An integrator supplies survey aircraft to land agencies and utilities, fitting each one to a single customer's sensor and ground station. It needs an electric flying-wing survey drone that two people can carry to a field in a car, launch without a runway and land on short grass. Each customer's sensor must go in and out without touching the airframe. A daylight and a thermal camera are always aboard.

The maker is a small drone workshop that will build 40 a year. It has no laminating room, and its part printer takes pieces up to 400 mm long.

| Need | Target or limit |
|---|---|
| Span | 2.2 m at most |
| Longest piece when taken down | 1.15 m |
| Take-off mass | 4.0 kg |
| Customer's sensor | 350 g, 70 × 145 × 46 mm, four M3 on 60 × 125 mm |
| Cameras | two 21 mm modules, 90 g together, 32° picture |
| Thermal view | whole picture from 30° below the horizon to straight down |
| Endurance | 2 h at about 15 m/s, drawing 120 W |
| Battery voltage | 21.6 V nominal, for the integrator's chargers |
| Catapult pull | 300 N forward, through a ring |
| Landing | 1.5 m/s sink, up to 12° nose-up |
| Gusts | 4 g |
| Elevon hinge moment | 0.3 N m each |
| Weather | −15 to +35 °C, drizzle |
| Radio | 868 MHz, 2.4 GHz and 4G, antennas inside or faired |
| Safety | motor can be cut by hand with the controls still live |
| Works cost without cameras | about €6,000 |

## Design

**What the brief loads**

My mass estimate is about 4.6 kg before payload, cables, paint and glue. I therefore size the structure at 5.2 kg, although the target is 4.0 kg.

- Gust: 4 × 5.2 × 9.81 = 204 N of lift. Each outer panel has 0.27 of 0.72 m², so it carries 77 N. That acts 0.34 m outside the root: 26 N m.
- Landing: ½ × 5.2 × 1.5² = 5.9 J.
- Cruise: at 15 m/s the wing needs a lift coefficient of 51 / (138 × 0.72) = 0.5.
- Energy: 2 h × 120 W = 240 Wh.

**Where it comes apart, and what meets the ground**

| Choice | Alternative | Why it loses |
|---|---|---|
| Fuselage and two 750 mm panels | One-piece wing | Nearly 1.9 m long; the limit is 1.15 m |
| Folding pusher | Propeller in the nose | Blades cross the cameras' forward view |
| | Fixed pusher | Its 140 mm radius reaches 56 mm below the skid, as the shaft is 84 mm above the sole |
| Formed skins on a foam core | Printed panel | Longer than 400 mm, so a joint would cross the bending load |
| | Glass sandwich | No laminating room |
| Small flat thermal window | Whole nose in infrared glass | Far more costly material than one 80 × 48 mm plate |

**Panels that slide on**

A 16 × 14 mm carbon tube, 700 mm long, joins the panels. Its section modulus is 166 mm³, so 26 N m gives about 156 MPa. A 10 × 8 mm tube behind it holds incidence. The rear wing sleeve's bore is 1 mm longer than high, so the main tube alone locates the panel fore and aft. One M4 screw retains each side.

Inside, a plywood web with carbon caps carries bending. Foam supports the 0.4 mm skins. Winglets plug on with two pins and an M3 screw; removing one frees the hinge rod.

**Elevons without lining-up work**

A 2 mm carbon rod runs through four lugs and five brass bushes per elevon. Their seats have 0.3 mm of room, and they are bonded with the rod in place. Printed and cut faces therefore need not line up.

The servo arm is 7 mm and the horn 14 mm. With the hinge swept 15°, the pushrod carries 0.3 / (0.014 × cos 15°) = 22 N, so the servo needs 0.16 N m. It is rated at 0.2 and stalls at 0.6.

**Propeller, motor and pack**

Six cells in series give 21.6 V. Three strings give 15 Ah and 324 Wh; two would give 216 Wh, which is too little.

The 460 rpm/V motor drives the 280 mm propeller directly. On a full pack it should settle near (25.2 − 25 × 0.11) × 460 = 10,300 rpm, at 0.5 N m. That is all of its peak rating, so a static run must measure the torque before release, and the controller's limit must come down if it is higher. Cruise takes at most 120 W / 681 rad/s = 0.18 N m at 6,500 rpm, against 0.35 rated. Two ball bearings carry the shaft. An aluminium cross passes the load to a laminate firewall. The controller is a 40 A unit limited to 28 A.

The sensor hangs under the main hatch, 150 mm ahead of the centre of gravity. The pack moves 350 × 150 / 1350 = 39 mm aft to balance it; its stops slide 80 mm.

**Seeing heat through the nose**

Polycarbonate blocks thermal infrared, so both cameras look through a zinc sulphide window in a flat under the nose. Over 50 K the nylon moves 0.2 mm against each end of the window. It has 0.4 mm free all round and lies on foam tape.

Ninety grams held 18 mm off the tilt axis needs 0.016 N m; the tilt servo is rated at 0.1. A ball bearing carries the far side.

**Skids and hook**

A strip over closed-cell foam takes the landing. Its sole is 175 mm long over a 20 mm wide pad. At 0.2 MPa it pushes with 700 N and gives about 8 mm, from a thinnest depth near 13 mm. Without payload the aircraft then sees about 15 g. I take 16 g for the sensor mount, which makes 55 N. Floors and a keel stiffen the belly above. A tail skid keeps the folded blades off the grass.

At the hook, 300 N acts 12 mm below two screws 20 mm apart: at most about 180 N on one of them.

**Materials for forty a year**

| Pieces | Material and process | What it asks of the shape |
|---|---|---|
| Fuselage, hatches, fins, winglets, elevons, spinner, camera mount | PA12, powder printed | Thin walls, powder exits; elevon in two halves; longest piece 379 mm, within the printer's 400 |
| Wing skins | ASA, vacuum-formed | No undercut; trimmed openings |
| Nose cone | PC, vacuum-formed | Tapers off its tool |
| Ribs, webs, frames, tray | Plywood, laser-cut | Flat, with slots and tabs |
| Wing cores | Polyurethane, poured | Holes between bays |
| Firewall, hinge lugs | Phenolic laminate, laser-cut | Flat; lug eyes reamed |
| Horns, motor mount, hook, tongues | Aluminium 6061, laser-cut | Flat, then drilled or tapped |
| Backplate; bushes | Aluminium; brass, turned | Round, but for the oblong bore of the rear pin's bush |
| Boards | FR4 | Different plug for each socket; the sockets aren't in the model yet |

Tubes, strips, servos, motor, propeller, cameras and radios are bought. Plastic skins also let the antennas work inside.

**Leads and hoses**

Three fuses part motor (40 A), flight controls (5 A) and payload (2 A). A loop plug on the right flank breaks only the motor's supply.

Heavy leads follow the belly, with signals above. Servo leads part at blind-mate root plugs and run in a 12 mm bore conduit that passes the servo's plug. Both pitot hoses have a bow in the wing root, so the tube draws out forward.

**Building and servicing**

1. Bond ribs, webs and fittings into the lower skins, pour and plane the foam, then close the panels.
2. Fit the tray in the front half, and firewall, motor, two frames and shelf in the rear half; join the halves.
3. Bond the hinges, then fit servos, speed controller and harness.
4. Fit the cameras and nose, then the avionics through their own hatch.
5. Fit the fins, slide on the panels, fit winglets and pack, balance, and test the motor cut before fitting the propeller.

The speed controller comes out on its belly cover, and each wing servo on its own.

**Check against the brief**

| Target | Verdict |
|---|---|
| Span | Met: 2.00 m of 2.2 m |
| Longest piece | Met: 1.02 m of 1.15 m, blades folded and winglets off |
| Take-off mass | Missed: about 5.2 kg with payload, cables, paint and glue |
| Sensor | Room and screws met: 46 mm of depth ends 6 mm above the strapped pack, screws on 60 × 125 mm. Open: no view down, as the pack lies beneath; 55 N landing load to be tested |
| Cameras | Size met; mount to be tested at 90 g |
| Thermal view | Met: whole picture from 25° down to past vertical, against 30° to vertical |
| Endurance, speed, power | To be tested; 324 Wh gives 2.7 h at 120 W, but the extra mass works against that power. The draw at 5.2 kg must be worked out; 2 h allows 162 W at most |
| Voltage | Met: 21.6 V |
| Catapult | To be tested at 300 N |
| Landing | To be tested; estimated blade clearance to 14° with the tail pad squeezed |
| Gusts | To be tested; main tube about 156 MPa |
| Elevon moment | Met: for 0.3 N m at the hinge the servo needs 0.16 N m, 0.2 rated |
| Weather | To be tested; vented and drained, not sealed |
| Radio | Antennas housed; range to be tested |
| Motor cut | Met by the separate supply branch |
| Cost | Not costed: parts and hours must be added up against €6,000 before release; served by the small window and by printing and forming in place of laminating |

Mass is the price of plastic skins. Above 25° down the thermal picture is clipped, then lost; the daylight camera still sees through the smoked cone. The cameras pass the window's ledge at about 1.5 mm and may move more than that in a hard landing, so they are parked level for launch and landing.

Before release, the buyer must accept 5.2 kg at take-off, or the aircraft must be redesigned to lose 1.2 kg. The model doesn't have that redesign yet: it still shows the 5.2 kg aircraft. The buyer must also say whether any sensor has to look down; that would take a belly opening and another place for the pack, neither of them drawn.

design.py (build123d, millimetres) builds the pieces and their assembly, and ends with product, the parts list, where each made piece names the folder of its shop programs. Its other words: bodies: what moves as one, the first standing still; joins: how the copies of a body hold; joints: a tree, each at 0 in the pose drawn; holds_by: the pair that keeps a setting, or hand, or load; stops: copies that meet at the end of a range; loops: pins that close a linkage; cables: drawn only; order: each copy with the way it comes from, and how far; show: about six seconds of the product at work; yearly: how many are made in a year; spec: the ratings, loads, sizes and flows of such a product; turn: leaves its place by turning; drives: what moves each axis; tools: tool points with their payload; balances: it walks, flies, swims or balances. Part 1 of 4:

FILE: design.py
import math
from functools import cache

from build123d import *


# Airframe stations: x toward the left tip, y aft from the nose, z up from the wing's chord plane.
WING_Z = 76  # chord plane above the skid's sole
BOND = 0.2  # glue line
PLY, THIN_PLY = 3, 2
M3_HOLE, M4_HOLE, INSERT_HOLE, TAPPING_HOLE, TAPPING_PILOT, LEAD_IN = 3.4, 4.5, 4, 2.4, 1.7, 0.3

# Fuselage: y, half width, belly, back, fullness (2 is an ellipse)
HULL = [(72, 47, -33, 61, 2), (170, 63, -45, 79, 2.4), (280, 73, -55, 94, 2.5), (400, 77, -61, 98, 2.5),
        (520, 75, -59, 92, 2.5), (650, 63, -48, 75, 2.4), (770, 45, -32, 53, 2.2), (885, 24, -16, 32, 2)]
CONE_Y, CONE_R, CONE_Z = HULL[0][0], HULL[0][1], (HULL[0][2] + HULL[0][3]) / 2
NOSE_Y, TAIL_Y, THRUST_Z = HULL[1][0], HULL[-1][0], (HULL[-1][2] + HULL[-1][3]) / 2
SPLIT_Y = 537  # bonded seam between the printed halves
WALL, THIN_WALL, CONE_WALL = 1.0, 0.8, 1.0
COLLAR, SPIGOT = 2.6, 12  # depth of a joint ring under the skin, and its lap
LAP, LAP_X = 10, {1: 76, -1: 69}  # the same lap across the wing roots, and where it begins in their upper and lower skin
SPINE_END, SPINE_W, SPINE_H = 750, 1.2, 0.3  # seam along the back
RING_Y, RING, RING_T = (264, 318, 372, 425, 480), 9, 1.2  # ring frames: places, depth under the skin, thickness
FLOOR_Y, FLOOR_Z, HEEL_FLOOR, KEEL_TOP = RING_Y[2:], -35, (566, -12), -44  # deep floors over the skid's sole; y and top of the one over its heel; the keel that ties them
DRAIN_D, DRAIN_X, DRAIN_OFF = 5, 15, 4  # beside the skid, and so far uphill of each frame
ROOT_DRAINS = (73, (386, 430))  # x and y, at the lowest of each wing root
WALL_WINDOWS = [(293, 34, 20), (345, 38, 32), (408, 24, 22), (452, 38, 32), (608, 50, 22), (690, 40, 16)]  # in the fuselage's wall inside the wing roots: y, length, height
HATCH, HATCH_SCREWS = ((215, 520), 55, 20, 50), (47, (300, 465))  # ends, half width, corner, z inside; x and y of the screws
AVIONICS_HATCH, AVIONICS_SCREWS = ((542, 700), 42, 12, 35), (33, (574, 668))
TAIL_COVER, TAIL_SCREWS = ((724, 808), 26, 10, -5), [(733.5, 180), (798.5, 0)]  # in the belly; y of each screw and its turn toward the rim
LEDGE, LEDGE_DEPTH, LID_GAP, GASKET_T, REBATE = 4, 3.8, 0.5, 2.4, 2.6
HATCH_RIM, HATCH_PAD, COVER_PAD = 6.2, 7, 2.8  # depths under the skin of a hatch's stiff rim, and of the pads under the screws
MOUNT_X, MOUNT_Y, MOUNT_Z, PAYLOAD_ROOM = 30, (300, 425), 82, (70, 145, 46)  # four M3 in the hatch's cross ribs, and the room under them
VENT_Y, VENT, DUCT_Y, DUCT_FALL = 791, (11, 34), 752, 2  # its floor begins under the skin and falls aft to the open air
AIR_SLOTS = [(24, 215, 30), (24, 590, 30), (20, 858, -30)]  # belly inlets and outlets: x, y, ramp angle
NOSE_SCREW_Y, NOSE_SCREW_ANGLES = 165, (25, -50, -125)  # from the keel, spread over belly and right flank
FRAME_Y = (158, 530, 716)  # front faces
FIREWALL_Y, ROOT_WEB_Y = 828, 390
FIREWALL_PILOT, FIREWALL_SHOULDER, FIREWALL_KEY = 1.3, 3, (4, 39)  # its seat's depths under the skin; width and foot of the key
SKID_SCREW_Y, SOLE_Y, SKID_W, SKID_T, SKID_TAB, SKID_BEND = (298, 612), (385, 560), 24, 1.5, 11, 30
SKID_PAD_Y, SKID_PAD_W = (345, 582), 20
TAIL_SKID_SCREW_Y, TAIL_TAB, TAIL_PAD_Y, TAIL_SOLE_Y, TAIL_SOLE_Z, PLINTH = 818, 7, (830, 874), (852, 876), -62, 0.4
HOOK_Y, HOOK_Z, HOOK_T, HOOK_SCREWS, HOOK_THREAD, KEEL_Z = 222, -44, 6, (7, 27), 6, -39
PITOT, PITOT_L, PITOT_BUSH, AIR_LINE = (-110, 182, 0), 100, (252, 7, 22), (300, 8)  # mouth, ahead of the right wing root; its bush's y, diameter, length; where the hoses enter the fuselage
MOTOR_CUT, ARMING, MAIN_SWITCH, PANEL_T = (-64, 452, 55), (-62, 345, 55), (-62, 400, 55), 2  # seats of the motor-cut socket and the switches: on the right flank above the wing
CUT_BODY, CUT_FLANGE, CUT_SCREWS, CUT_POLES, CUT_PLAY = (22, 11, 18), (40, 14, 2.5), 32, 11, 0.4  # XT90E-M panel socket, and the room round it

# Wing
ROOT_X, TIP_X = 180, 930
LEAD_Y, LEAD_SWEEP = 200, 29
TRAIL_Y, TRAIL_SWEEP = 718, 15
ROOT_CREST, TIP_CREST = (28, 25), (14, 10)  # above and below the chord plane
FLAP, KNEE, EDGE = 50, 5, 0.9  # elevon's chord; half thickness at the hinge and at the trailing edge
BLEND = [(180, 0, 0), (155, 0, 0), (130, 1, 0.5), (105, 5, 3), (80, 16, 9), (55, 38, 21), (30, 70, 38)]  # root fillet: x, gain in chord, gain in height
SKIN, RIM = 0.4, 0.08  # formed sheet on a foam core; half the seam between the skins
CORE_LINE, FOAM, CONDUIT_D, CONDUIT_BORE, CONDUIT_L = 0.1, 30, 12.5, 12, 410  # foam in kg/m3; the servo plug passes the conduit
WEB_HOLE_PITCH, RIB_RIM, RIB_WINDOW, FEED_OFF, FEED_HOLE = 33, 4, 60, 14, 3  # the blade antenna's lead runs so far behind the conduit
TAPE_X, TAPE_SHARE, TAPE_W, TAPE_T = (380, 900), 0.31, 3, 0.3  # turbulator along the crest
RIB_X = (ROOT_X + PLY / 2, 245, 345, 480, 623, 703, 815, TIP_X - PLY / 2)
SPAR_SHARE, SPAR_X, SPAR_TAB, CAP_W, CAP_T = 0.24, (186, 924), 6, 8, 0.8
LEAD_ROD_D, LEAD_ROD_L = 2, 848  # both skins are bonded to it at the nose
TRAIL_STRIP, TRAIL_STRIP_X, TRAIL_STRIP_IN = (210, 3, 0.8), 283.5, 2  # and to this at the tail, inboard of the elevon
JOINERS = [(520, 4, 16, 700), (650, 0.5, 10, 500)]  # y, z, diameter, length
SLEEVE, SLEEVE_PLAY, SLEEVE_RUN, SLEEVE_FLOAT = 1.5, 0.1, 3, 0.4  # over the joiner's diameter; past its end; room in the printed bores
REAR_SLEEVE_D, REAR_SLEEVE_PLAY, PITCH_PLAY = 13, 0.2, 1  # the rear one of two joiners or pins lies in a bore that is so much longer than high
PLUG_Y, COAX_Y, COAX_HOLE, COAX_BODY, LOOM_X, LOOM_SLOPE, FITTING_Z = 560, 582, 6, 8, 200, 0.31, 1
TONGUE_W, TONGUE_T = 12, 5
ROOT_TONGUE, TIP_TONGUE = (605, 15, 4), (830, 11, 3)  # y, reach of its screw, thread
PIN_PITCH, PIN_D, PIN_L, PIN_PLAY, BUSH_D, SLOT_BUSH_D, BUSH_BAR, BUSH_L = 60, 4, 24, 0.1, 6, 7, 8, 11
BUSH_CAP, BUSH_CAP_X = (9.6, 10), TIP_X - 14  # keeps the foam out of the bushes

# Elevon and its drive
ELEVON_X, END_GAP, NOSE_R, SHROUD = 390, 2.3, 4.9, 3
ELEVON_RANGE, SERVO_RANGE = 25, 55
REAR_WEB, HINGE_D, HINGE_L, LUG_T = 6.5, 2, 556, 2  # web ahead of the hinge; rod and lugs
LUGS, LOCATING_LUG = {-270: 1.2, -110: 1.2, 40: 0.1, 230: 1.2}, 40  # along the hinge from the horn, and play each side
HINGE_BORE, LUG_BORE, HINGE_BUSH_D, HINGE_BUSH_L, FLANGE_D, FLANGE_T = 2.03, 2.07, 3.5, 2, 5, 1  # reamed in bushes and lugs
ROD_SOCKET = (5, 3)  # diameter and depth in the winglet's root: end play for the carbon rod, which keeps its length when elevon and wing shrink in the cold
HINGE_FLOAT = 0.3  # room each way round bushes and lugs: they are bonded with the rod through them, so no printed or cut face places them
LINK_X, SERVO_Y, ARM, HORN, HORN_T, BALL_W, EYE_L, PEG_Y = 682, 752, 7, 14, 2, 4, 16, 17
HORN_X, SERVO_X = LINK_X - (BALL_W + HORN_T) / 2, LINK_X - 6.5
SERVO, SERVO_SHAFT, SERVO_LUGS, SERVO_PLUG, SERVO_PLUG_Y = (30, 10, 35), 8, (-12.5, 26.5), (9, 6.5, 5), 6
PUSHROD_L, STIFFENER_L = 80, 58
BAY, BAY_SCREW = (630, 696, 726, 792), 4.5  # servo opening in the lower skin
ROD_SLOT = (676.5, 688, 740)  # under the fairing
FAIRING_Y, FAIRING_W, FAIRING_Z = (702, 847), 13.6, (21.5, 20.5)
BLADE_X, BLADE_Y, BLADE_Z, BLADE_W = -398, (618, 650, 768), (32, 11), 14

# Winglet: run along its spine from the tip seam, leading edge, trailing edge, height inside and outside the spine
WINGLET_FLAT, WINGLET_BEND, WINGLET_LEAN = 12, 44, 5
WINGLET = [(18, 726, 969, 13.5, 10), (36, 741, 969, 12, 9.5), (54, 763, 968, 10.5, 8.5), (72, 785, 968, 9, 7.5), (94, 801, 973, 8, 7), (116, 815, 980, 7.5, 6.5),
           (138, 829, 987, 7, 6), (160, 843, 994, 6.5, 5.5), (182, 857, 1001, 6, 5), (204, 871, 1008, 5.5, 4.5)]
WINGLET_CROWN = 3.5
WINGLET_WEB_WAY, WINGLET_WEB_TOP = (-0.46, 1, -0.48), 70  # two flat webs run from the pins round the bend: their normal and their end

# Fin, in its own leaning frame
FIN_X, FIN_LEAN, FIN_HEIGHT, FIN_T = 119, 6, 89, 9
FIN_ROOT, FIN_TOP = (514, 755), (643, 770)
FIN_TABS, TAB_T, SOCKET_WALL = [(590, 628, -2), (692, 706, 0)], 8, 1.2  # front, back, foot
DIPOLE, DIPOLE_Z, FIN_PLUG_Y = (0.8, 10, 79), 4, 621  # the data link's upright antenna in the right fin, and its plug in the front tab

# Propeller drive
PROP_Y, PROP_D, PROP_PITCH, PROP_HUB = 900, 280, 203, 12
FOLD_X, FOLD_RANGE, FOLD_PIN, YOKE_W, BLADE_ROOT = 24, 90, 3, 14, 8  # the blades fold aft about two pins in a yoke
MOUNT_T, MOTOR_PCD, MOUNT_PCD = 4, 25, 49  # four M3 on 25: the base of a 42 mm outrunner
LEAD_HOLE_Z, LEAD_HOLE_D, PHASE_R, PHASE_PITCH = 19.5, 14, 17.3, 3.2  # the motor's leads run straight from a notch in its base through the grommet
MOTOR_Y, MOTOR_D, MOTOR_L, STUD_END = FIREWALL_Y + PLY + MOUNT_T, 42, 40, 919
BACKPLATE_D, BACKPLATE_T, BACKPLATE_HUB, BACKPLATE_L, BACKPLATE_BORE = 43.8, 2.5, 18, 6, 6.1
BACKPLATE_Y = PROP_Y - PROP_HUB / 2 - BACKPLATE_L
SPINNER_Y, SPINNER_TIP, SPINNER_R = TAIL_Y + 1.5, 957, 23.6
FLUTE_X, FLUTE_Y, FLUTE_R, FLUTE_WALL = 12, 920, 14, 1.2  # a hollow behind each blade's root

# Equipment
TRAY_Y, TRAY_Z, TRAY_HALF, TRAY_END, TRAY_SCREW_X, SADDLE_Y = (196, 510), -24, 45, 25, 40.5, (RING_Y[0], RING_Y[3])
BATTERY, BATTERY_Y, BALANCE_Y = (70, 220, 48), 210, (205, 285)  # the pack's front: as set, and from no payload to a full nose
PAD, PAD_X, PAD_T, STRAP_Y, STRAP_W, STRAP_T = (8, 110), 27, 5, (326, 384), 20, 1.2
STOP_X, STOP_SCREW, STOP_FOOT, STOP_PLATE_T = 14, 25, 3, 4
STOPS = [(BATTERY_Y, 1), (BATTERY_Y + BATTERY[1], -1)]  # the pack's ends, and the way to its middle
SHELF_Y, SHELF_Z, SHELF_HALF, SHELF_TAB, SHELF_TAB_X, SHELF_SLOT_Y = (FRAME_Y[1] + PLY, FRAME_Y[2]), 22, 36, 12, 22, 625
ESC, ESC_Y, ESC_Z = (30, 50, 12), sum(TAIL_COVER[0]) / 2, -22
CAPACITOR, CAPACITOR_AT, CUP = (10, 25), (13.5, 735, -31.5), (12.8, 8)  # across the speed controller's supply, in cups on the tail cover
BOARD_T, BOARD_CORNER, STACK, SPACER, DAMPER = 1.6, 3, 30.5, 8, 8
CONTROLLER, CONTROLLER_Y = (64, 64), 586
POWER_BOARD, POWER_HOLES, POWER_Z, FUSE_AT = (88, 56), (80, 48), 50, (-37.25, -8.5)  # upright on the spar frame
PAYLOAD_BOARD, PAYLOAD_Z = (60, 42), 42
RADIO_AT, MODEM_AT, RECEIVER_AT, ANTENNA_AT, ANTENNA_PAD = (-20, 657), (20, 657), (-20, 693), (640, 42), 2
RECORDER, RECORDER_AT, CARD, CARD_IN = (46, 36, 16), (66, 345, 38), (11, 1, 15), 12  # on the left wall; microSD card
AIRSPEED, AIRSPEED_AT = (20, 18, 10), (-66, AIR_LINE[0], 35)  # on the right wall
GNSS, GNSS_Y, GNSS_Z = (32, 32, 10), 191, 76  # under the fixed fore deck
TILT_X, TILT_Y, TILT_Z, TILT_RANGE = -4, 92, -1.5, (-15, 105)  # set off to the right, for the servo on the left
CAMERA_X, CAMERA_W, CAMERA_BACK, CAMERA_SCREW_Z = 11, 21, 10, 7
CHEEK_X, FORK_X, CHEEK_T, TILT_LUGS, TILT_LUG_T, DAMPER_AT = 22.5, 28, 5, (-8.5, 21), 1.5, (23, 18)
SPLINE, SPLINE_L, TILT_HORN, TILT_HUB, TILT_HORN_PITCH = (21, 3.9, 3.5), 2.5, (35, 5, 2), (7, 3.5), 30  # micro servo spline: teeth, tip and root diameter; its horn
TILT_BEARING, TILT_FLANGE, TILT_SEAT = (3, 7, 3), (8.1, 0.8), 7.02  # F683: bore, outside, width; its flange; the reamed seat that it is bonded into
CHIN_Z, CHIN_TILT = -20, 18  # a flat under the nose: its height at the cone's seam, and its rise toward the tip
WINDOW, WINDOW_CORNER, WINDOW_Y, WINDOW_LEDGE, WINDOW_FRAME = (48, 80, 2), 10, 2, 2, 1.8  # in that flat; y from the seam
WINDOW_BED = 0.5  # foam tape between the window and its ledge, so that the nose can shrink and swell about it
# Sockets on the boards: x, y, turn
CONTROLLER_SOCKETS = {"power": (20, -27, 0), "satellite": (3, -27.5, 0), "payload": (-9, -27.5, 0), "switch": (-19, -27.5, 0), "left servo": (27.5, -12, 90), "right servo": (-27.5, -11, 90),
                      "motor": (27.5, 2, 90), "receiver": (27.5, 16, 90), "airspeed": (-27.5, 3, 90), "radio": (-18, 27.5, 180), "modem": (18, 27.5, 180), "service": (-27, 16, 90), "monitor": (16.5, 7.5, 0)}
POWER_SOCKETS = {"battery": (-24, -21.5, 180), "motor": (-24, 16, 180), "avionics": (24, 24, 0), "payload": (28, -23.5, 0),
                 "switch": (-3, -23.5, 0), "pack": (39, -9, 90), "monitor": (39.5, 3, 90)}
PAYLOAD_SOCKETS = {"power": (25, 4, 90), "controller": (-25.5, 0, 90), "recorder": (0, -17, 0), "tilt": (-25.5, -13, 90), "bay": (26, -8.5, 90)}


def tan(angle):
    return math.tan(math.radians(angle))


def cos(angle):
    return math.cos(math.radians(angle))


def sin(angle):
    return math.sin(math.radians(angle))


def mix(a, b, share):
    return a + (b - a) * share


def lead(x):
    return LEAD_Y + x * tan(LEAD_SWEEP)


def trail(x):
    return TRAIL_Y + x * tan(TRAIL_SWEEP)


def hinge(x):
    return trail(x) - FLAP


def spar(x):
    return mix(lead(x), trail(x), SPAR_SHARE)


def loom(x):
    """The servo lead's way through the ribs."""
    return PLUG_Y + (x - LOOM_X) * LOOM_SLOPE


def along_span(x):
    return (x - ROOT_X) / (TIP_X - ROOT_X)


def block(x0, x1, y0, y1, z0, z1):
    return Solid.make_box(abs(x1 - x0), abs(y1 - y0), abs(z1 - z0), Plane((min(x0, x1), min(y0, y1), min(z0, z1))))


def slab(y0, y1):
    return block(-200, 200, y0, y1, -100, 120)


def rod(d, start, way, length):
    return Solid.make_cylinder(d / 2, length, Plane(start, z_dir=way))


def place(origin, z_dir=(0, 0, 1), x_dir=None):
    return Plane(origin, x_dir=x_dir, z_dir=z_dir).location


UP, DOWN, AFT, FORE, LEFT, RIGHT = (0, 0, 1), (0, 0, -1), (0, 1, 0), (0, -1, 0), (1, 0, 0), (-1, 0, 0)
BASE, TOP = (Align.CENTER, Align.CENTER, Align.MIN), (Align.CENTER, Align.CENTER, Align.MAX)
SPAR_SWEEP = math.degrees(math.atan((spar(TIP_X) - spar(ROOT_X)) / (TIP_X - ROOT_X)))
HINGE = place((HORN_X, hinge(HORN_X), 0), UP, (cos(TRAIL_SWEEP), sin(TRAIL_SWEEP), 0))  # x along the hinge, y aft
SPAR = place((SPAR_X[0], spar(SPAR_X[0]), 0), (sin(SPAR_SWEEP), -cos(SPAR_SWEEP), 0), (cos(SPAR_SWEEP), sin(SPAR_SWEEP), 0))  # x along the spar, y up
FIN = Pos(FIN_X, 0, 0) * Rot(0, FIN_LEAN, 0)
RIGHT_FIN = Pos(-FIN_X, 0, 0) * Rot(0, -FIN_LEAN, 0)
CHIN = Pos(0, CONE_Y, CHIN_Z) * Rot(-CHIN_TILT, 0, 0)  # z into the nose
WINDOW_SEAT = CHIN * Pos(0, WINDOW_Y, WINDOW[2])  # the middle of the window's inner face
LOOM_WAY = Vector(1, LOOM_SLOPE, 0).normalized()
CONDUIT_START = Vector((RIB_X[1] + RIB_X[4]) / 2, loom((RIB_X[1] + RIB_X[4]) / 2), FITTING_Z) - LOOM_WAY * CONDUIT_L / 2


# ---------------------------------------------------------------- outer form

def hull_ring(y, half, belly, back, fullness, inset):
    points = []
    for k in range(24):
        s, c = sin(15 * k), -cos(15 * k)
        r = (abs(s) ** fullness + abs(c) ** fullness) ** (-1 / fullness)
        points.append((r * s * (half - inset), y, (belly + back) / 2 + r * c * ((back - belly) / 2 - inset)))
    return Wire([Edge.make_spline(points, periodic=True, parameters=list(range(25)))])


@cache
def hull(inset=0.0):
    """The fuselage between nose cone and spinner, drawn in by inset."""
    return Solid.make_loft([hull_ring(*row, inset) for row in HULL])


def hull_point(start, way, inset=0.0):
    """Where a ray from inside leaves the fuselage, and the outward normal there."""
    hits = hull(inset).find_intersection_points(Axis(start, way))
    return max(hits, key=lambda hit: (hit[0] - Vector(start)).dot(Vector(way)))


@cache
def hull_section(y, inset):
    """The fuselage's section at y, laid flat: x across, y up."""
    points = [hull_point((0, y, THRUST_Z), (sin(10 * k), 0, -cos(10 * k)), inset)[0] for k in range(36)]
    return Face(Wire([Edge.make_spline([(p.X, p.Z) for p in points], periodic=True)]))


def flank(front, back, crest, inset=0.0, tail=0.0, flap=FLAP, knee=KNEE):
    """One side of an aerofoil as (y, height) from its nose: a curve to the hinge, then a straight to tail short of the trailing edge."""
    length, slope = back - front - flap, (knee - EDGE) / flap
    poles = [(front + u * length, h) for u, h in ((0, 0), (0, 0.55 * crest), (0.12, 1.3 * crest), (0.5, 1.22 * crest), (0.85, knee + 0.15 * length * slope), (1, knee))]
    rates = [(b[0] - a[0], b[1] - a[1]) for a, b in zip(poles, poles[1:])]
    curve = lambda ps, t: [sum(p[k] * math.comb(len(ps) - 1, i) * t**i * (1 - t) ** (len(ps) - 1 - i) for i, p in enumerate(ps)) for k in (0, 1)]
    spots = [(curve(poles, k / 12), curve(rates, k / 12)) for k in range(13)]
    spots += [((back - d, EDGE + d * slope), rates[-1]) for d in (mix(flap, tail, 0.55), tail)]
    out = []
    for (y, h), (dy, dh) in spots:
        depth = inset * math.hypot(dy, dh / cos(LEAD_SWEEP)) / (dy * dy + dh * dh)
        out.append((y + dh * depth, h - dy * depth))
    return out


def smooth(points):
    return Edge.make_spline(points, parameters=list(range(len(points))))


def aerofoil(upper, lower, put):
    """A closed section from two flanks; put turns (y, height) into a point."""
    points = [put(y, h) for y, h in upper[::-1]] + [put(y, -h) for y, h in lower[1:]]
    return Wire([smooth(points), Edge.make_line(points[-1], points[0])])


def wing_flanks(x, inset=0.0, tail=0.0):
    """The panel's upper and lower flank at x, ruled between root and tip."""
    ends = [[flank(lead(at), trail(at), h, inset, tail) for h in crest] for at, crest in ((ROOT_X, ROOT_CREST), (TIP_X, TIP_CREST))]
    return [[(mix(a[0], b[0], along_span(x)), mix(a[1], b[1], along_span(x))) for a, b in zip(root, tip)] for root, tip in zip(*ends)]


def wing_section(x, inset=0.0, tail=0.0):
    return aerofoil(*wing_flanks(x, inset, tail), lambda y, z: (x, y, z))


@cache
def panel(inset=0.0):
    """The left wing panel, drawn in by inset."""
    tail = max(14 * inset - 4, 0)
    return Solid.make_loft([wing_section(x, inset, tail) for x in (ROOT_X - 20, TIP_X + 20)], ruled=True)


@cache
def depth(x, y, inset=0.0):
    """The lowest and highest z of the panel at x, y."""
    return sorted(hit[0].Z for hit in panel(inset).find_intersection_points(Axis((x, y, 0), UP)))


@cache
def stub(inset=0.0):
    """The left wing root, flaring into the fuselage; drawn in further at the nose, where the flare is steep."""
    sections = []
    for x, longer, higher in BLEND:
        crest = [mix(a, b, along_span(x)) + higher * share for a, b, share in zip(ROOT_CREST, TIP_CREST, (1, 0.3))]
        sides = [flank(lead(x) - longer * (1 - inset / 25), trail(x) + longer, h, inset, 10 * inset, knee=KNEE + higher / 3) for h in crest]
        sections.append(aerofoil(*sides, lambda y, z: (x, y, z)))
    return Solid.make_loft(sections)


def pair(shape):
    return [shape, shape.mirror(Plane.YZ)]


@cache
def centre_shell():
    """The fuselage's wall with both wing roots."""
    return (hull() - hull(WALL)).fuse(*pair(stub() - stub(WALL) - hull(WALL / 2)))


def winglet_section(run, front, back, inner, outer, inset=0.0):
    turn = min(max(run - WINGLET_FLAT, 0) / WINGLET_BEND, math.radians(90 - WINGLET_LEAN))
    way, normal = Vector(math.cos(turn), 0, math.sin(turn)), Vector(-math.sin(turn), 0, math.cos(turn))
    at = Vector(TIP_X + WINGLET_FLAT, 0, WINGLET_BEND) - normal * WINGLET_BEND + way * (run - WINGLET_FLAT - turn * WINGLET_BEND)
    flap, knee = FLAP * (back - front) / (trail(TIP_X) - lead(TIP_X)), mix(EDGE, KNEE, (inner + outer) / sum(TIP_CREST))
    sides = [flank(front + 1.2 * inset, back, h, inset, 10 * inset, flap, knee) for h in (inner, outer)]
    return aerofoil(*sides, lambda y, h: at + normal * h + Vector(0, y, 0))


def winglet_body(inset=0.0):
    return Solid.make_loft([winglet_section(*row, inset) for row in [(0, lead(TIP_X), trail(TIP_X), *TIP_CREST), *WINGLET]])


def fin_section(z, inset=0.0):
    """Round nose, flat sides and a tapered trailing edge."""
    front, back = (mix(a, b, z / FIN_HEIGHT) for a, b in zip(FIN_ROOT, FIN_TOP))
    half, nose, taper = FIN_T / 2 - inset, front + 10, back - 50
    tail, edge = (back - 15 * inset, EDGE) if inset < 1 else (back - inset, EDGE / 2)
    corners = [(half, nose, z), (half, taper, z), (edge, tail, z), (-edge, tail, z), (-half, taper, z), (-half, nose, z)]
    reach = front + 1.8 * inset
    round_nose = Edge.make_bezier(corners[-1], (-half, reach, z), (0, mix(nose, reach, 1.6), z), (half, reach, z), corners[0])
    return Wire([*Wire.make_polygon(corners, close=False).edges(), round_nose])


def cone_line(inset=0.0):
    return Edge.make_bezier((0, inset), (18 - inset / 2, inset), (38 - inset, 35), (CONE_R - inset * 1.03, CONE_Y))


def above_chin(inset=0.0):
    return CHIN * block(-100, 100, -150, 150, inset, 200)


def cone_form(inset=0.0):
    """The nose cone as a solid round its own axis, drawn in by inset."""
    line = cone_line(inset)
    outline = Face(Wire([line, *Wire.make_polygon([line @ 1, (0, CONE_Y), line @ 0], close=False).edges()]))
    return Solid.revolve(outline, 360, Axis.Y) & Pos(0, 0, -CONE_Z) * above_chin(inset)


def lid_prism(lid, grow):
    """Outward through the hatch's or the tail cover's outline."""
    (front, back), half, corner, inside = lid
    outline = Wire.make_rect(2 * (half + grow), back - front + 2 * grow)
    outline = Face(outline.fillet_2d(corner + grow, outline.vertices()))
    return Solid.extrude(Pos(0, (front + back) / 2, inside) * outline, (0, 0, math.copysign(70, inside)))


def seat_on_hull(start, way, turn=0):
    """A screw's place on the skin; unturned, its y points aft."""
    point, normal = hull_point(start, way)
    return place(point, normal, Vector(AFT).cross(normal)) * Rot(0, 0, turn)


@cache
def nose_seats():
    return [seat_on_hull((0, NOSE_SCREW_Y, CONE_Z), (sin(a), 0, -cos(a))) for a in NOSE_SCREW_ANGLES]


def edge_seats(x, stations):
    """Along both sides of a hatch, each with its y toward the rim."""
    return [seat_on_hull((side * x, y, THRUST_Z), UP, -90 * side) for y in stations for side in (1, -1)]


@cache
def hatch_seats():
    return edge_seats(*HATCH_SCREWS)


@cache
def tail_seats():
    return [seat_on_hull((0, y, THRUST_Z), DOWN, turn) for y, turn in TAIL_SCREWS]


@cache
def avionics_seats():
    return edge_seats(*AVIONICS_SCREWS)


@cache
def skid_seats():
    """At both ends of the skid, and on the tail skid's plinth."""
    spots = [hull_point((0, y, THRUST_Z), DOWN) for y in (*SKID_SCREW_Y, TAIL_SKID_SCREW_Y)]
    return [place(point, (0, normal.Y, normal.Z), RIGHT) * Pos(0, 0, out) for (point, normal), out in zip(spots, (0, 0, PLINTH))]


@cache
def antenna_seats():
    return [seat_on_hull((0, *ANTENNA_AT), way) for way in (LEFT, RIGHT)]


def skid_boss(end):
    return skid_seats()[end] * rod(9, (0, 0, -0.6), DOWN, 5.4)


def skid_hole(end):
    return skid_seats()[end] * rod(INSERT_HOLE, (0, 0, 1), DOWN, 8)


def wall_pad(spot, size):
    """Three level ribs on the fuselage's side, which end in one flat face for a module."""
    (x, y, z), (length, height, _) = spot, size
    return [block(x, math.copysign(90, x), y - length / 2, y + length / 2, z + k * height / 3 - 1, z + k * height / 3 + 1) for k in (-1, 0, 1)]


def lid_ledge(lid):
    return (hull(WALL / 2) & lid_prism(lid, 2.5)) - hull(LEDGE_DEPTH)


def cover_lug(seat):
    """Reaches in from the tail cover's ledge and holds an insert."""
    side = [(-4.5, -COVER_PAD), (7.5, -COVER_PAD), (11.5, -3.4), (11.5, -5), (4.5, -9.3), (-4.5, -9.3)]
    return seat * (Solid.extrude(Face(Wire.make_polygon([(-4.5, y, z) for y, z in side])), (9, 0, 0)) - rod(INSERT_HOLE, (0, 0, 0), DOWN, 12))


def hatch_lug(lid, seat):
    """Reaches in under a hatch's rim and holds an insert."""
    side = [(-4.5, -3.2), (13.5, -3.2), (13.5, -7.5), (4.5, -HATCH_PAD - 5.5), (-4.5, -HATCH_PAD - 5.5)]
    lug = Solid.extrude(Face(Wire.make_polygon([(-4.5, y, z) for y, z in side])), (9, 0, 0)) - rod(INSERT_HOLE, (0, 0, 0), DOWN, 15)
    return seat * lug - (seat * block(-6, 6, -10, 20, 0, -HATCH_PAD) & lid_prism(lid, -LEDGE))


def hatch_rim(lid):
    """Stands down inside the opening, and keeps the edge on the gasket between the screws."""
    return lid_prism(lid, -LEDGE - LID_GAP) - lid_prism(lid, -LEDGE - LID_GAP - WALL) - hull(HATCH_RIM)


def hatch_pad(lid, seat):
    """Joins a screw to the rim, and bears on the lug."""
    return seat * block(-4.4, 4.4, -4.4, 10, -0.7, -HATCH_PAD) & lid_prism(lid, -LEDGE - LID_GAP - BOND)


def rim_notch(seat):
    """Clears the rim over a lug."""
    return seat * block(-6, 6, 0, 15, -HATCH_PAD, -HATCH_PAD - 5)


def countersink(seat):
    """For an ISO 10642 M3 head."""
    return seat * (Solid.make_cone(1.7, 4.1, 2.4, Plane((0, 0, -1.7))) + rod(M3_HOLE, (0, 0, -1), DOWN, HATCH_PAD))


def air_slots():
    return [seat_on_hull((side * x, y, 0), DOWN) * Rot(-ramp, 0, 0) * block(-5, 5, -16, 16, -4, 4) for x, y, ramp in AIR_SLOTS for side in (1, -1)]


def centre_line(front, back, way, rise):
    """(y, z) along the back or the belly, lifted by rise."""
    count = math.ceil((back - front) / 22)
    return [(y, hull_point((0, y, 0), way)[0].Z + rise) for y in (mix(front, back, k / count) for k in range(count + 1))]


def centre_strip(outline, thick):
    return Solid.extrude(Plane.YZ.offset(-thick / 2) * Face(outline), (thick, 0, 0))


def keel(front, back):
    return centre_strip(Wire.make_polygon([*centre_line(front, back, DOWN, WALL / 2), (back, KEEL_TOP), (front, KEEL_TOP)]), RING_T)


def spine(front, back):
    top, foot = (centre_line(front, back, UP, rise) for rise in (SPINE_H, -WALL / 2))
    return centre_strip(Wire([Edge.make_spline(top), *Wire.make_polygon([top[-1], *foot[::-1], top[0]], close=False).edges()]), SPINE_W)


def drains(*stations):
    return [rod(DRAIN_D, (side * DRAIN_X, y, KEEL_TOP), DOWN, 20) for y in stations for side in (1, -1)]


def wall_windows(front, back):
    def cutter(y, length, height):
        reach = hull_point((0, y, FITTING_Z), LEFT)[0].X + 5
        return block(-reach, reach, y - length / 2, y + length / 2, FITTING_Z - height / 2, FITTING_Z + height / 2)

    return [bar.fillet(0.45 * window[2], bar.edges().filter_by(Axis.X)) for window in WALL_WINDOWS if front < window[0] < back for bar in [cutter(*window)]]


@cache
def root_skin(y, way):
    """(x, z) along the inside of the left wing root's upper (1) or lower (-1) skin at y."""
    stations = [mix(LAP_X[way], ROOT_X - PLY - BOND, (k / 7) ** 1.4) for k in range(8)]
    return [(x, way * max(way * hit[0].Z for hit in stub(WALL).find_intersection_points(Axis((x, y, 0), UP)))) for x in stations]


def root_laps(*rows):
    """A strip under each skin of both wing roots. A row is y, then the outer and the inner face, each as the y of the skin that it follows and its depth under it."""
    def section(way, y, *faces):
        outer, inner = ([(x, y, z - way * under) for x, z in root_skin(like, way)] for like, under in faces)
        return Wire([smooth(outer), Edge.make_line(outer[-1], inner[-1]), smooth(inner), Edge.make_line(inner[0], outer[0])])

    return [strip for way in (1, -1) for strip in pair(Solid.make_loft([section(way, *row) for row in rows], ruled=True))]


def sleeve_bores():
    """Wide, so that the fuselage ribs alone set the sleeves' pitch."""
    return [rod(d + SLEEVE + SLEEVE_FLOAT, (-ROOT_X, y, z), LEFT, 2 * ROOT_X) for y, z, d, _ in JOINERS]


def sleeve_collars(joiner):
    """Glue seats for a centre sleeve, on the fuselage's wall inside the wing roots."""
    y, z, d, _ = JOINERS[joiner]
    return pair(rod(d + 6, (hull_point((0, y, z), LEFT)[0].X + 4, y, z), RIGHT, 15) - hull(WALL / 2))


# ---------------------------------------------------------------- fuselage

def make_nose_cone():
    with BuildPart() as cone:
        add(cone_form())
        add(cone_form(CONE_WALL), mode=Mode.SUBTRACT)
        split(bisect_by=Plane.XZ.offset(RIM - CONE_Y), keep=Keep.TOP)
        # Notch for the window
        add(Pos(0, 0, -CONE_Z) * window_prism(2 * BOND, 0, -5), mode=Mode.SUBTRACT)
    return cone.part


def window_prism(grow, top, bottom):
    outline = Wire.make_rect(WINDOW[0] + 2 * grow, WINDOW[1] + 2 * grow)
    outline = Face(outline.fillet_2d(WINDOW_CORNER + grow, outline.vertices()))
    return WINDOW_SEAT * Solid.extrude(Pos(0, 0, top) * outline, (0, 0, bottom - top))


def make_window_tape():
    with BuildPart() as tape:
        with BuildSketch():
            RectangleRounded(*WINDOW[:2], WINDOW_CORNER)
            offset(amount=-WINDOW_LEDGE, mode=Mode.SUBTRACT)
        extrude(amount=WINDOW_BED)
    return tape.part


def make_nose_section():
    front, back = (cone_line(CONE_WALL + BOND) @ share for share in (0.9, 1))
    bond, root = CONE_WALL + BOND, CONE_Y + 1.5

    def plug(*outline):
        corners = [(0, outline[0][1]), *outline, (0, outline[-1][1])]
        return Pos(0, 0, CONE_Z) * Solid.revolve(Face(Wire.make_polygon(corners)), 360, Axis.Y)

    with BuildPart() as nose:
        add(((hull() & above_chin()) - (hull(WALL) & above_chin(WALL))) & slab(CONE_Y, NOSE_Y))
        # Lip for the nose cone
        lip = plug((front.X, front.Y), (back.X, back.Y), (CONE_R - WALL / 2, CONE_Y), (CONE_R - WALL / 2, root)) & above_chin(bond)
        add([lip - (plug((front.X - 1.3, front.Y), (CONE_R - COLLAR, root)) & above_chin(bond + WALL)), CHIN * block(-30, 30, 0, 2, WALL / 2, 2)])
        # The window's frame, which reaches on into the cone and is bonded to its flat
        add([window_prism(WINDOW_FRAME, WINDOW_BED + THIN_WALL, bond - WINDOW[2]), window_prism(WINDOW_FRAME, 0, WALL / 2 - WINDOW[2]) & slab(CONE_Y, NOSE_Y)])
        add([window_prism(2 * BOND, WINDOW_BED, -5), window_prism(-WINDOW_LEDGE, 5, -1)], mode=Mode.SUBTRACT)
        add([seat * rod(M3_HOLE, (0, 0, 1), DOWN, 3) for seat in nose_seats()], mode=Mode.SUBTRACT)
    return nose.part


def cut_screws():
    return [(MOTOR_CUT[0], MOTOR_CUT[1] + side * CUT_SCREWS / 2, MOTOR_CUT[2]) for side in (1, -1)]


def make_front_fuselage():
    bush_y, bush_d, bush_l = PITOT_BUSH
    bush = (PITOT[0], bush_y, PITOT[2])
    well = lambda size, grow, start: place(MOTOR_CUT, RIGHT, AFT) * Pos(0, 0, start) * make_unit(size[0] + 2 * grow, size[1] + 2 * grow, 30, grow + 1)
    with BuildPart() as body:
        add(centre_shell() & slab(NOSE_Y, SPLIT_Y))
        # Spigot for the nose section, with three bosses that also stop the front frame
        collar = (hull(WALL + BOND) & slab(FRAME_Y[0], NOSE_Y)) + (hull(WALL / 2) & slab(NOSE_Y, NOSE_Y + 3)) - hull(COLLAR)
        bosses = [seat * rod(8, (0, 0, -2), DOWN, 5) & slab(FRAME_Y[0] + PLY, NOSE_Y + 3) for seat in nose_seats()]
        # Gusseted saddles for the battery tray, notched for the stops' plates; pad for the hook
        top = TRAY_Z - PLY
        post = lambda y: rod(8, (TRAY_SCREW_X, y, top), DOWN, 10) + block(TRAY_SCREW_X - 0.6, TRAY_SCREW_X + 0.6, y - 18, y + 18, -70, top)
        inside = [block(-TRAY_HALF, TRAY_HALF, y - 0.7, y + 0.7, -70, top).fuse(*pair(post(y))) - block(-STOP_X - 7, STOP_X + 7, y - 2, y + 2, top - STOP_PLATE_T - 1, top) for y in SADDLE_Y]
        inside.append(block(-7, 7, HOOK_Y - 4, HOOK_Y + 38, -70, KEEL_Z))
        # Pads for recorder, airspeed sensor and satellite receiver; wells for the motor-cut socket and the switches
        inside += wall_pad(RECORDER_AT, RECORDER) + wall_pad(AIRSPEED_AT, AIRSPEED)
        inside += [block(-GNSS[0] / 2, GNSS[0] / 2, y - 1.5, y + 1.5, GNSS_Z, 120) for y in (GNSS_Y - 10, GNSS_Y + 10)]
        inside.append(well(CUT_FLANGE, 1 + WALL, -PANEL_T).fuse(*(rod(8, screw, LEFT, 7.5) for screw in cut_screws())))
        inside += [rod(19, (x + PANEL_T, y, z), RIGHT, 30) for x, y, z in (ARMING, MAIN_SWITCH)]
        # Shear webs in the wing roots
        web = (block(50, ROOT_X - PLY - BOND, ROOT_WEB_Y, ROOT_WEB_Y + WALL, -50, 60) & stub(WALL / 2)) - hull(WALL / 2)
        web = web.cut(*(rod(24, (x, ROOT_WEB_Y - 1, 2), AFT, 3) for x in (105, 145)))
        # Parallel seats for the rear half's laps in the wing roots
        laps = root_laps(*((y, (y, -WALL / 2), (SPLIT_Y, 0.1)) for y in (SPLIT_Y - LAP, SPLIT_Y)))
        add([collar, *bosses, lid_ledge(HATCH), rod(bush_d + 3, bush, AFT, bush_l), skid_boss(0), *pair(web), *laps, *sleeve_collars(0), *(feature & hull(WALL / 2) for feature in inside),
             spine(NOSE_Y, HATCH[0][0] + 1), spine(HATCH[0][1] - 1, SPLIT_Y)])
        holes = [seat * rod(INSERT_HOLE, (0, 0, 0), DOWN, 10) for seat in nose_seats()]
        holes += [hole for y in SADDLE_Y for hole in pair(rod(INSERT_HOLE, (TRAY_SCREW_X, y, TRAY_Z), DOWN, 10))]
        holes.append(well(CUT_FLANGE, 1, 0).fuse(well(CUT_BODY, CUT_PLAY, -10), *(rod(INSERT_HOLE, screw, LEFT, 6.5) for screw in cut_screws())))
        holes += [rod(16.5, (x, y, z), RIGHT, 17) + rod(7.3, (x + 5, y, z), RIGHT, 6) for x, y, z in (ARMING, MAIN_SWITCH)]
        # Every bay between the frames drains at its lowest end
        holes += drains(*(y - DRAIN_OFF for y in RING_Y[:4]), *(y + DRAIN_OFF for y in RING_Y[3:]))
        holes += [hole for y in ROOT_DRAINS[1] for hole in pair(rod(DRAIN_D, (ROOT_DRAINS[0], y, -24), DOWN, 12))]
        holes += [block(-HOOK_T / 2 - BOND, HOOK_T / 2 + BOND, HOOK_Y - BOND, HOOK_Y + 34 + BOND, -70, HOOK_Z).fuse(*(rod(M3_HOLE, (0, HOOK_Y + y, KEEL_Z), DOWN, 8) for y in HOOK_SCREWS))]
        # The pitot tube draws out of the leading edge with its bush and both hoses
        holes += [rod(bush_d - 0.1, bush, AFT, bush_l), rod(12, (-68, *AIR_LINE), RIGHT, 12)]
        add([*holes, lid_prism(HATCH, -LEDGE), sleeve_bores()[0], *air_slots()[:2], *wall_windows(NOSE_Y, SPLIT_Y)], mode=Mode.SUBTRACT)
        # Lugs for the hatch's screws, and the rebate for hatch and gasket
        add([hatch_lug(HATCH, seat) for seat in hatch_seats()])
        add(lid_prism(HATCH, 0) - hull(REBATE), mode=Mode.SUBTRACT)
        # Ring frames, open under the hatch and deepened to floors over the skid, and the keel between them: 22 MPa in a landing of 16 g
        frames = [keel(HOOK_Y + 37, SPLIT_Y - SPIGOT - 1)]
        for y in RING_Y:
            with BuildSketch(Plane.XZ.offset(-y)) as ring:
                add(hull_section(y, 0.75))
                add(hull_section(y, RING) - Pos(0, FLOOR_Z - 20) * Face.make_rect(200, 40) if y in FLOOR_Y else hull_section(y, RING), mode=Mode.SUBTRACT)
                with Locations((0, HATCH[3])):
                    Rectangle(2 * HATCH[1] + 2, 70, align=(Align.CENTER, Align.MIN), mode=Mode.SUBTRACT)
            frames.append(extrude(ring.sketch, RING_T / 2, both=True, mode=Mode.PRIVATE))
        add(frames)
        add(skid_hole(0), mode=Mode.SUBTRACT)
    return body.part


def pocket_mouth(x, y, way):
    """Lead-in of a tongue's pocket that begins at x and runs that way."""
    rim = lambda depth, grow: Plane.YZ.offset(x + way * depth) * Pos(y, FITTING_Z + 0.15) * Wire.make_rect(TONGUE_W + 2 * BOND + 2 * grow, TONGUE_T + 0.3 + 2 * grow)
    return Solid.make_loft([rim(-0.2, 1.4), rim(1.4, -0.2)], ruled=True)


def duct():
    """The vent's floor: z = 0 on it, y = 0 where it meets the skin."""
    end = VENT_Y + VENT[1] / 2
    return Pos(0, end, hull_point((0, end, 0), UP)[0].Z - 0.1) * Rot(-DUCT_FALL, 0, 0)

def make_rear_fuselage():
    (tongue_y, reach, _), (floor_y, floor_top), (_, _, foot) = ROOT_TONGUE, HEEL_FLOOR, FIN_TABS[0]
    screw_x, fin_screw_y, duct_front = ROOT_X - reach, sum(FIN_TABS[0][:2]) / 2, DUCT_Y - VENT_Y - VENT[1] / 2
    with BuildPart() as body:
        add(centre_shell() & slab(SPLIT_Y, TAIL_Y + 1))
        # Spigot into the front half, and laps with a lead-in that carry it on across the wing roots
        joint = Plane.XZ.offset(-SPLIT_Y)
        with BuildSketch(joint):
            add(hull_section(SPLIT_Y, WALL + BOND))
            add(hull_section(SPLIT_Y, COLLAR), mode=Mode.SUBTRACT)
        extrude(amount=SPIGOT)
        with BuildSketch(joint):
            add(hull_section(SPLIT_Y, 0.6))
            add(hull_section(SPLIT_Y, COLLAR), mode=Mode.SUBTRACT)
        extrude(amount=-2)
        outer = 0.1 + BOND
        laps = root_laps(*((SPLIT_Y - ahead, (SPLIT_Y, outer + dip), (SPLIT_Y, outer + dip + WALL)) for ahead, dip in ((LAP, 0.6), (LAP - 2, 0), (-1, 0))))
        laps += root_laps(*((y, (y, -WALL / 2), (SPLIT_Y, outer + WALL + 0.1)) for y in (SPLIT_Y, SPLIT_Y + 2.5)))
        # Keel from the spar frame to the skid's rear screw, and a floor over the heel that lets the rear frame pass
        with BuildSketch(Plane.XZ.offset(-floor_y), mode=Mode.PRIVATE) as floor:
            add(hull_section(floor_y, 0.75))
            add(hull_section(FRAME_Y[2] + PLY, 0), mode=Mode.SUBTRACT)
            with Locations((0, floor_top)):
                Rectangle(200, 150, align=(Align.CENTER, Align.MIN), mode=Mode.SUBTRACT)
        heel = [extrude(floor.sketch, RING_T / 2, both=True, mode=Mode.PRIVATE), keel(SPLIT_Y + 1, SKID_SCREW_Y[1] - 3),
                block(-RING_T / 2, RING_T / 2, FRAME_Y[1] + PLY + BOND, SPLIT_Y + 1, hull_point((0, SPLIT_Y, 0), DOWN)[0].Z + 2, KEEL_TOP)]
        # Sockets for the fins' tabs and the wings' tongues, each on posts between the skins; pads for the mobile antennas
        half = TAB_T / 2 + BOND + SOCKET_WALL
        front_socket, rear_socket = (block(-half, half, y0 - 1.8, y1 + 1.8, bottom, 40) for (y0, y1, _), bottom in zip(FIN_TABS, (foot - SOCKET_WALL, -30)))
        sockets = [FIN * front_socket.fuse(rod(9.5, (0, fin_screw_y, foot), DOWN, 30), rod(COAX_HOLE + 2.4, (0, FIN_PLUG_Y, foot), DOWN, 30)), FIN * rear_socket,
                   block(screw_x - 10, ROOT_X - PLY - BOND, tongue_y - 8.5, tongue_y + 8.5, FITTING_Z - 4.7, FITTING_Z + 5) + rod(11.4, (screw_x, tongue_y, -30), UP, 60)]
        pads = [seat * block(-8, 8, -23, 23, -ANTENNA_PAD, 0) & hull(WALL / 2) for seat in antenna_seats()]
        # Plinth for the tail skid, with two cheeks that keep it straight
        cheek = SKID_PAD_W / 2 + 0.3
        plinth = block(-cheek - 1.2, cheek + 1.2, -TAIL_TAB, TAIL_PAD_Y[1] - TAIL_SKID_SCREW_Y + 1, -5, 0).fuse(*pair(block(cheek, cheek + 1.2, -TAIL_TAB, TAIL_TAB, 0, SKID_T)))
        # Trough under the vent: rain that falls in runs out aft, and the air leaves from ahead of it
        trough = duct() * block(-VENT[0] / 2 - 1.2, VENT[0] / 2 + 1.2, duct_front, 1, -1.2, 20) & hull(WALL / 2)
        add([*laps, *heel, *pads, skid_boss(1), skid_boss(2), skid_seats()[2] * plinth - hull(WALL / 2), trough, lid_ledge(TAIL_COVER), lid_ledge(AVIONICS_HATCH), *sleeve_collars(1),
             *(s for socket in sockets for s in pair(socket & stub(WALL / 2))), spine(SPLIT_Y, AVIONICS_HATCH[0][0] + 1), spine(AVIONICS_HATCH[0][1] - 1, SPINE_END)])
        # Seat for the firewall: a lead-in, a parallel pilot, a shoulder and a key
        back = FIREWALL_Y + PLY
        ring = lambda y, inset: Plane.XZ.offset(-y) * hull_section(back, inset)
        seat = (hull(WALL / 2) & slab(FIREWALL_Y - 1, back + 2)) - Solid.extrude(ring(back, FIREWALL_SHOULDER), (0, 3, 0))
        seat -= Solid.make_loft([ring(y, inset).outer_wire() for y, inset in ((FIREWALL_Y - 1.1, 0.6), (FIREWALL_Y, FIREWALL_PILOT), (back, FIREWALL_PILOT))], ruled=True)
        add([seat, block(-FIREWALL_KEY[0] / 2, FIREWALL_KEY[0] / 2, FIREWALL_Y + 0.5, back + 1, FIREWALL_KEY[1], FIREWALL_KEY[1] + 2.2)])
        holes = [FIN * block(-TAB_T / 2 - BOND, TAB_T / 2 + BOND, y0 - play, y1 + play, bottom, 40) for (y0, y1, bottom), play in zip(FIN_TABS, (BOND, 0.6))]
        holes.append(FIN * (rod(M3_HOLE, (0, fin_screw_y, 0), DOWN, 10) + rod(6.5, (0, fin_screw_y, -7), DOWN, 15)))
        holes.append(block(screw_x - 8.5, ROOT_X, tongue_y - TONGUE_W / 2 - BOND, tongue_y + TONGUE_W / 2 + BOND, FITTING_Z - TONGUE_T / 2, FITTING_Z + TONGUE_T / 2 + 0.3)
                     + rod(M4_HOLE, (screw_x, tongue_y, 7), DOWN, 16) + rod(8.4, (screw_x, tongue_y, -7.5), DOWN, 12))
        holes += [rod(16, (55, PLUG_Y + 6, 5), LEFT, 28), pocket_mouth(ROOT_X - PLY - BOND, tongue_y, -1)]
        # Seat for the fin antenna's socket, with a way out for its lead; drains
        feed = RIGHT_FIN * Pos(0, FIN_PLUG_Y, foot) * (rod(COAX_HOLE, (0, 0, 1), DOWN, COAX_BODY + 1) + block(0, 8, -1.5, 1.5, -SOCKET_WALL - 1, 0.5 - COAX_BODY))
        add([*(h for hole in holes for h in pair(hole)), feed, skid_hole(1), skid_hole(2), *sleeve_bores(), *air_slots()[2:], *wall_windows(SPLIT_Y, TAIL_Y),
             *drains(SPLIT_Y + 2 + DRAIN_OFF, floor_y + DRAIN_OFF)], mode=Mode.SUBTRACT)
        # Vent on the tail cone, and its duct
        with BuildSketch(duct()):
            with Locations((0, -VENT[1] / 2)):
                Ellipse(VENT[0] / 2, VENT[1] / 2)
        extrude(amount=15, mode=Mode.SUBTRACT)
        add(duct() * block(-VENT[0] / 2 - BOND, VENT[0] / 2 + BOND, duct_front - 1, -VENT[1] / 2, 0, 20) & hull(WALL + BOND), mode=Mode.SUBTRACT)
        # Openings, lugs and rebates for the tail cover and the avionics hatch
        add([lid_prism(lid, -LEDGE) for lid in (TAIL_COVER, AVIONICS_HATCH)], mode=Mode.SUBTRACT)
        add([*(cover_lug(seat) for seat in tail_seats()), *(hatch_lug(AVIONICS_HATCH, seat) for seat in avionics_seats())])
        add([lid_prism(TAIL_COVER, 0) - hull(WALL + BOND), lid_prism(AVIONICS_HATCH, 0) - hull(REBATE)], mode=Mode.SUBTRACT)
    return body.part


def mount_spots():
    return [(side * MOUNT_X, y, MOUNT_Z) for y in MOUNT_Y for side in (1, -1)]


def make_hatch():
    """Lifts clear for a change of the pack, with the payload that is screwed under its two cross ribs."""
    (front, back), half = HATCH[0], HATCH[1] - LEDGE - LID_GAP - WALL / 2
    with BuildPart() as hatch:
        add((hull() & lid_prism(HATCH, -LID_GAP)) - hull(WALL))
        # Rim, cross ribs with the payload's bosses, tongue under the front ledge, pads for the screws
        frame = hatch_rim(HATCH).fuse(*(block(-half, half, y - 0.75, y + 0.75, MOUNT_Z, 110) for y in MOUNT_Y), *(rod(8, spot, UP, 25) for spot in mount_spots()), block(-10, 10, front + 5, front + 11, 79.5, 110))
        tongue = (hull(LEDGE_DEPTH + 0.1) & block(-9.5, 9.5, front - 1, front + 10, 50, 120)) - hull(LEDGE_DEPTH + 2.1)
        add([frame & hull(WALL / 2), tongue, spine(front + LID_GAP, back - LID_GAP), *(hatch_pad(HATCH, seat) for seat in hatch_seats())])
        add([*(cutter(seat) for seat in hatch_seats() for cutter in (countersink, rim_notch)), *(rod(INSERT_HOLE, spot, UP, 7) for spot in mount_spots())], mode=Mode.SUBTRACT)
    return hatch.part


def make_avionics_hatch():
    """Over every socket of flight controller, radio and modem."""
    front, back = AVIONICS_HATCH[0]
    with BuildPart() as hatch:
        add((hull() & lid_prism(AVIONICS_HATCH, -LID_GAP)) - hull(WALL))
        add([hatch_rim(AVIONICS_HATCH) & hull(WALL / 2), spine(front + LID_GAP, back - LID_GAP), *(hatch_pad(AVIONICS_HATCH, seat) for seat in avionics_seats())])
        add([cutter(seat) for seat in avionics_seats() for cutter in (countersink, rim_notch)], mode=Mode.SUBTRACT)
    return hatch.part


def make_gasket(lid):
    """At its free thickness; the hatch squeezes it by a third at the screws, and by a quarter between them. It keeps drizzle out: the fuselage is vented, not sealed."""
    with BuildPart() as gasket:
        add((hull(REBATE - GASKET_T) & lid_prism(lid, 3.2 - LEDGE)) - hull(REBATE) - lid_prism(lid, 0.2 - LEDGE))
    return gasket.part


def capacitor_spots():
    x, y, z = CAPACITOR_AT
    return [(side * x, y, z) for side in (1, -1)]


def make_tail_cover():
    """Opens the way to the motor's screws, and comes out with the speed controller and its capacitors on it."""
    half = ESC[0] / 2
    with BuildPart() as cover:
        add((hull() & lid_prism(TAIL_COVER, -LID_GAP)) - hull(WALL))
        # Bridge for the speed controller and its tie, cups for the capacitors, pads for the screws
        piers = [block(-half, half, y - 0.75, y + 0.75, -50, ESC_Z - 1) & hull(WALL / 2) for y in (ESC_Y - 12, ESC_Y + 12)]
        cups = [rod(CUP[0], (x, y, z + CUP[1]), DOWN, 25) & seat_on_hull((x, y, z), DOWN) * block(-20, 20, -20, 20, -0.75, -30) for x, y, z in capacitor_spots()]
        add([*piers, *cups, block(-half, half, ESC_Y - 14, ESC_Y + 14, ESC_Z - 2, ESC_Z), *(seat * block(-4.4, 4.4, -4.4, 4.4, -0.7, -COVER_PAD) for seat in tail_seats())])
        add([*(countersink(seat) for seat in tail_seats()), *(rod(CAPACITOR[0] + 2 * BOND, spot, UP, CUP[1]) for spot in capacitor_spots())], mode=Mode.SUBTRACT)
    return cover.part


def skid_line(out):
    """The skid from the side, out beyond its inner face: a tab at each end, two ramps and the sole."""
    tabs = [[(seat * Pos(0, y, out)).position for y in (-SKID_TAB, SKID_TAB)] for seat in skid_seats()]
    return [*((p.Y, p.Z) for p in tabs[0]), *((y, SKID_T - WING_Z - out) for y in SOLE_Y), *((p.Y, p.Z) for p in tabs[1])]


def skid_profile(corners):
    """Those corners as a face, rounded at toe and heel."""
    outline = Face(Wire.make_polygon(corners))
    return outline.fillet_2d(SKID_BEND, [v for v in outline.vertices() if round(v.X, 3) in SOLE_Y])


def make_skid():
    """A springy wear strip; it comes off by two screws, with its pad."""
    with BuildPart() as skid:
        with BuildSketch(Plane.YZ):
            add(skid_profile(skid_line(0) + skid_line(SKID_T)[::-1]))
        extrude(amount=SKID_W / 2, both=True)
        add([seat * rod(M3_HOLE, (0, 0, -1), UP, 5) for seat in skid_seats()[:2]], mode=Mode.SUBTRACT)
    return skid.part


def make_skid_pad():
    front, back = SKID_PAD_Y
    belly = [(y, hull_point((0, y, 0), DOWN)[0].Z) for y in (mix(front, back, k / 8) for k in range(9))]
    with BuildPart() as pad:
        with BuildSketch():
            with BuildLine():
                Spline(*belly)
                Polyline(belly[-1], (back, -WING_Z), (front, -WING_Z), belly[0])
            make_face()
            add(skid_profile([*skid_line(0), (back, 0), (front, 0)]), mode=Mode.INTERSECT)
        extrude(amount=SKID_PAD_W / 2, both=True)
    return pad.part


def on_plinth(aft, out=0.0):
    point = (skid_seats()[2] * Pos(0, aft, out)).position
    return point.Y, point.Z


def tail_skid_line():
    """The middle of its strip from the side: tab, ramp, sole and a turned-up end."""
    sole = TAIL_SOLE_Z + SKID_T / 2
    return [on_plinth(-TAIL_TAB, SKID_T / 2), on_plinth(TAIL_TAB + 2, SKID_T / 2), *((y, sole) for y in TAIL_SOLE_Y), (TAIL_SOLE_Y[1] + 4, sole + 4)]


def tail_skid_profile():
    with BuildSketch() as strip:
        with BuildLine():
            FilletPolyline(*tail_skid_line(), radius=5)
        trace(line_width=SKID_T)
    return strip.sketch


def make_tail_skid():
    """Touches first in a flared landing: the folded blades stay clear to 17 degrees nose-up, and to 14 with the pad squeezed by 10."""
    profile = tail_skid_profile()
    with BuildPart() as skid:
        with BuildSketch(Plane.YZ):
            add(profile)
        extrude(amount=SKID_PAD_W / 2, both=True)
        add(skid_seats()[2] * rod(M3_HOLE, (0, 0, -1), UP, 5), mode=Mode.SUBTRACT)
    return skid.part


def make_tail_pad():
    """The same foam as the skid's pad; it bears on the plinth, from the firewall aft."""
    _, *line, _ = tail_skid_line()
    profile = tail_skid_profile()
    with BuildPart() as pad:
        with BuildSketch():
            Polygon(on_plinth(TAIL_TAB + 2), *line, on_plinth(TAIL_PAD_Y[1] - TAIL_SKID_SCREW_Y), align=None)
            add(profile, mode=Mode.SUBTRACT)
            with Locations((TAIL_PAD_Y[0], 0)):
                Rectangle(20, 200, align=(Align.MAX, Align.CENTER), mode=Mode.SUBTRACT)
        extrude(amount=SKID_PAD_W / 2, both=True)
    return pad.part


def make_launch_hook():
    """Open aft, so that the catapult's ring drops off as the aircraft overtakes it."""
    with BuildPart() as hook:
        with BuildSketch() as outline:
            Polygon((0, 0), (0, -9), (10, -19), (28, -19), (28, -15), (17, -15), (17, -9), (34, -9), (34, 0), align=None)
            fillet(outline.vertices().filter_by(lambda v: v.X == 17), 2.5)
            fillet(outline.vertices().filter_by(lambda v: v.X in (10, 28)), 1.5)
        extrude(amount=HOOK_T / 2, both=True)
        add([rod(3, (x, 0, 0), FORE, HOOK_THREAD) + rod(2.5, (x, 0, 0), FORE, HOOK_THREAD + 0.85) for x in HOOK_SCREWS], mode=Mode.SUBTRACT)
    return hook.part


def damper_spots():
    return [(sx * DAMPER_AT[0], TILT_Z + sz * DAMPER_AT[1]) for sx in (1, -1) for sz in (1, -1)]


def square(width, length, y=0.0):
    return [(sx * width / 2, y + sy * length / 2) for sx in (1, -1) for sy in (1, -1)]


def make_front_frame():
    with BuildPart() as frame:
        with BuildSketch():
            add(hull_section(FRAME_Y[0], COLLAR + 0.1))
            with Locations(*damper_spots(), *square(STACK, STACK, PAYLOAD_Z)):
                Circle(M3_HOLE / 2, mode=Mode.SUBTRACT)
            with Locations((0, TILT_Z)):
                RectangleRounded(32, 40, 6, mode=Mode.SUBTRACT)
            with Locations((0, TILT_Z - 29)):
                SlotOverall(36, 8, mode=Mode.SUBTRACT)
            with Locations((41, 8), (-41, 8)):
                SlotOverall(44, 16, rotation=90, mode=Mode.SUBTRACT)
            with Locations((0, PAYLOAD_Z + 2)):
                Circle(12, mode=Mode.SUBTRACT)
            with Locations((31, PAYLOAD_Z + 2), (-31, PAYLOAD_Z + 2)):
                Circle(10, mode=Mode.SUBTRACT)
        extrude(amount=PLY / 2, both=True)
    return frame.part


def shelf_slots():
    return [(side * SHELF_TAB_X, SHELF_Z + THIN_PLY / 2) for side in (1, -1)]


def make_spar_frame():
    """A ring with a cross bar for shelf and power board, and a post that stands on the skid's heel."""
    holes = square(*POWER_HOLES, POWER_Z)
    with BuildPart() as frame:
        with BuildSketch():
            add(hull_section(SPLIT_Y, COLLAR + 0.1))
            add(hull_section(SPLIT_Y, 13), mode=Mode.SUBTRACT)
            with Locations((0, SHELF_Z + 8)):
                Rectangle(130, 24, align=(Align.CENTER, Align.MAX))
                Rectangle(10, 80, align=(Align.CENTER, Align.MAX))
            with Locations(*holes):
                Circle(5)
                Circle(M3_HOLE / 2, mode=Mode.SUBTRACT)
            with Locations(*shelf_slots()):
                Rectangle(SHELF_TAB + 0.6, THIN_PLY + 0.3, mode=Mode.SUBTRACT)
        extrude(amount=PLY / 2, both=True)
    return frame.part


def make_rear_frame():
    with BuildPart() as frame:
        with BuildSketch():
            add(hull_section(FRAME_Y[2] + PLY, WALL + 0.1))
            with Locations(*shelf_slots()):
                Rectangle(SHELF_TAB + 0.6, THIN_PLY + 0.3, mode=Mode.SUBTRACT)
            for z, width, height in ((4, 84, 24), (38, 46, 14), (-22, 50, 16)):
                with Locations((0, z)):
                    SlotOverall(width, height, mode=Mode.SUBTRACT)
            # Notches that clear the avionics hatch's lugs on the way in, and one that lets water pass
            with Locations((34, 49), (-34, 49)):
                RectangleRounded(28, 20, 3, align=(Align.CENTER, Align.MIN), mode=Mode.SUBTRACT)
            with Locations((0, hull_point((0, FRAME_Y[2], 0), DOWN)[0].Z + WALL)):
                Circle(DRAIN_D, mode=Mode.SUBTRACT)
        extrude(amount=PLY / 2, both=True)
    return frame.part
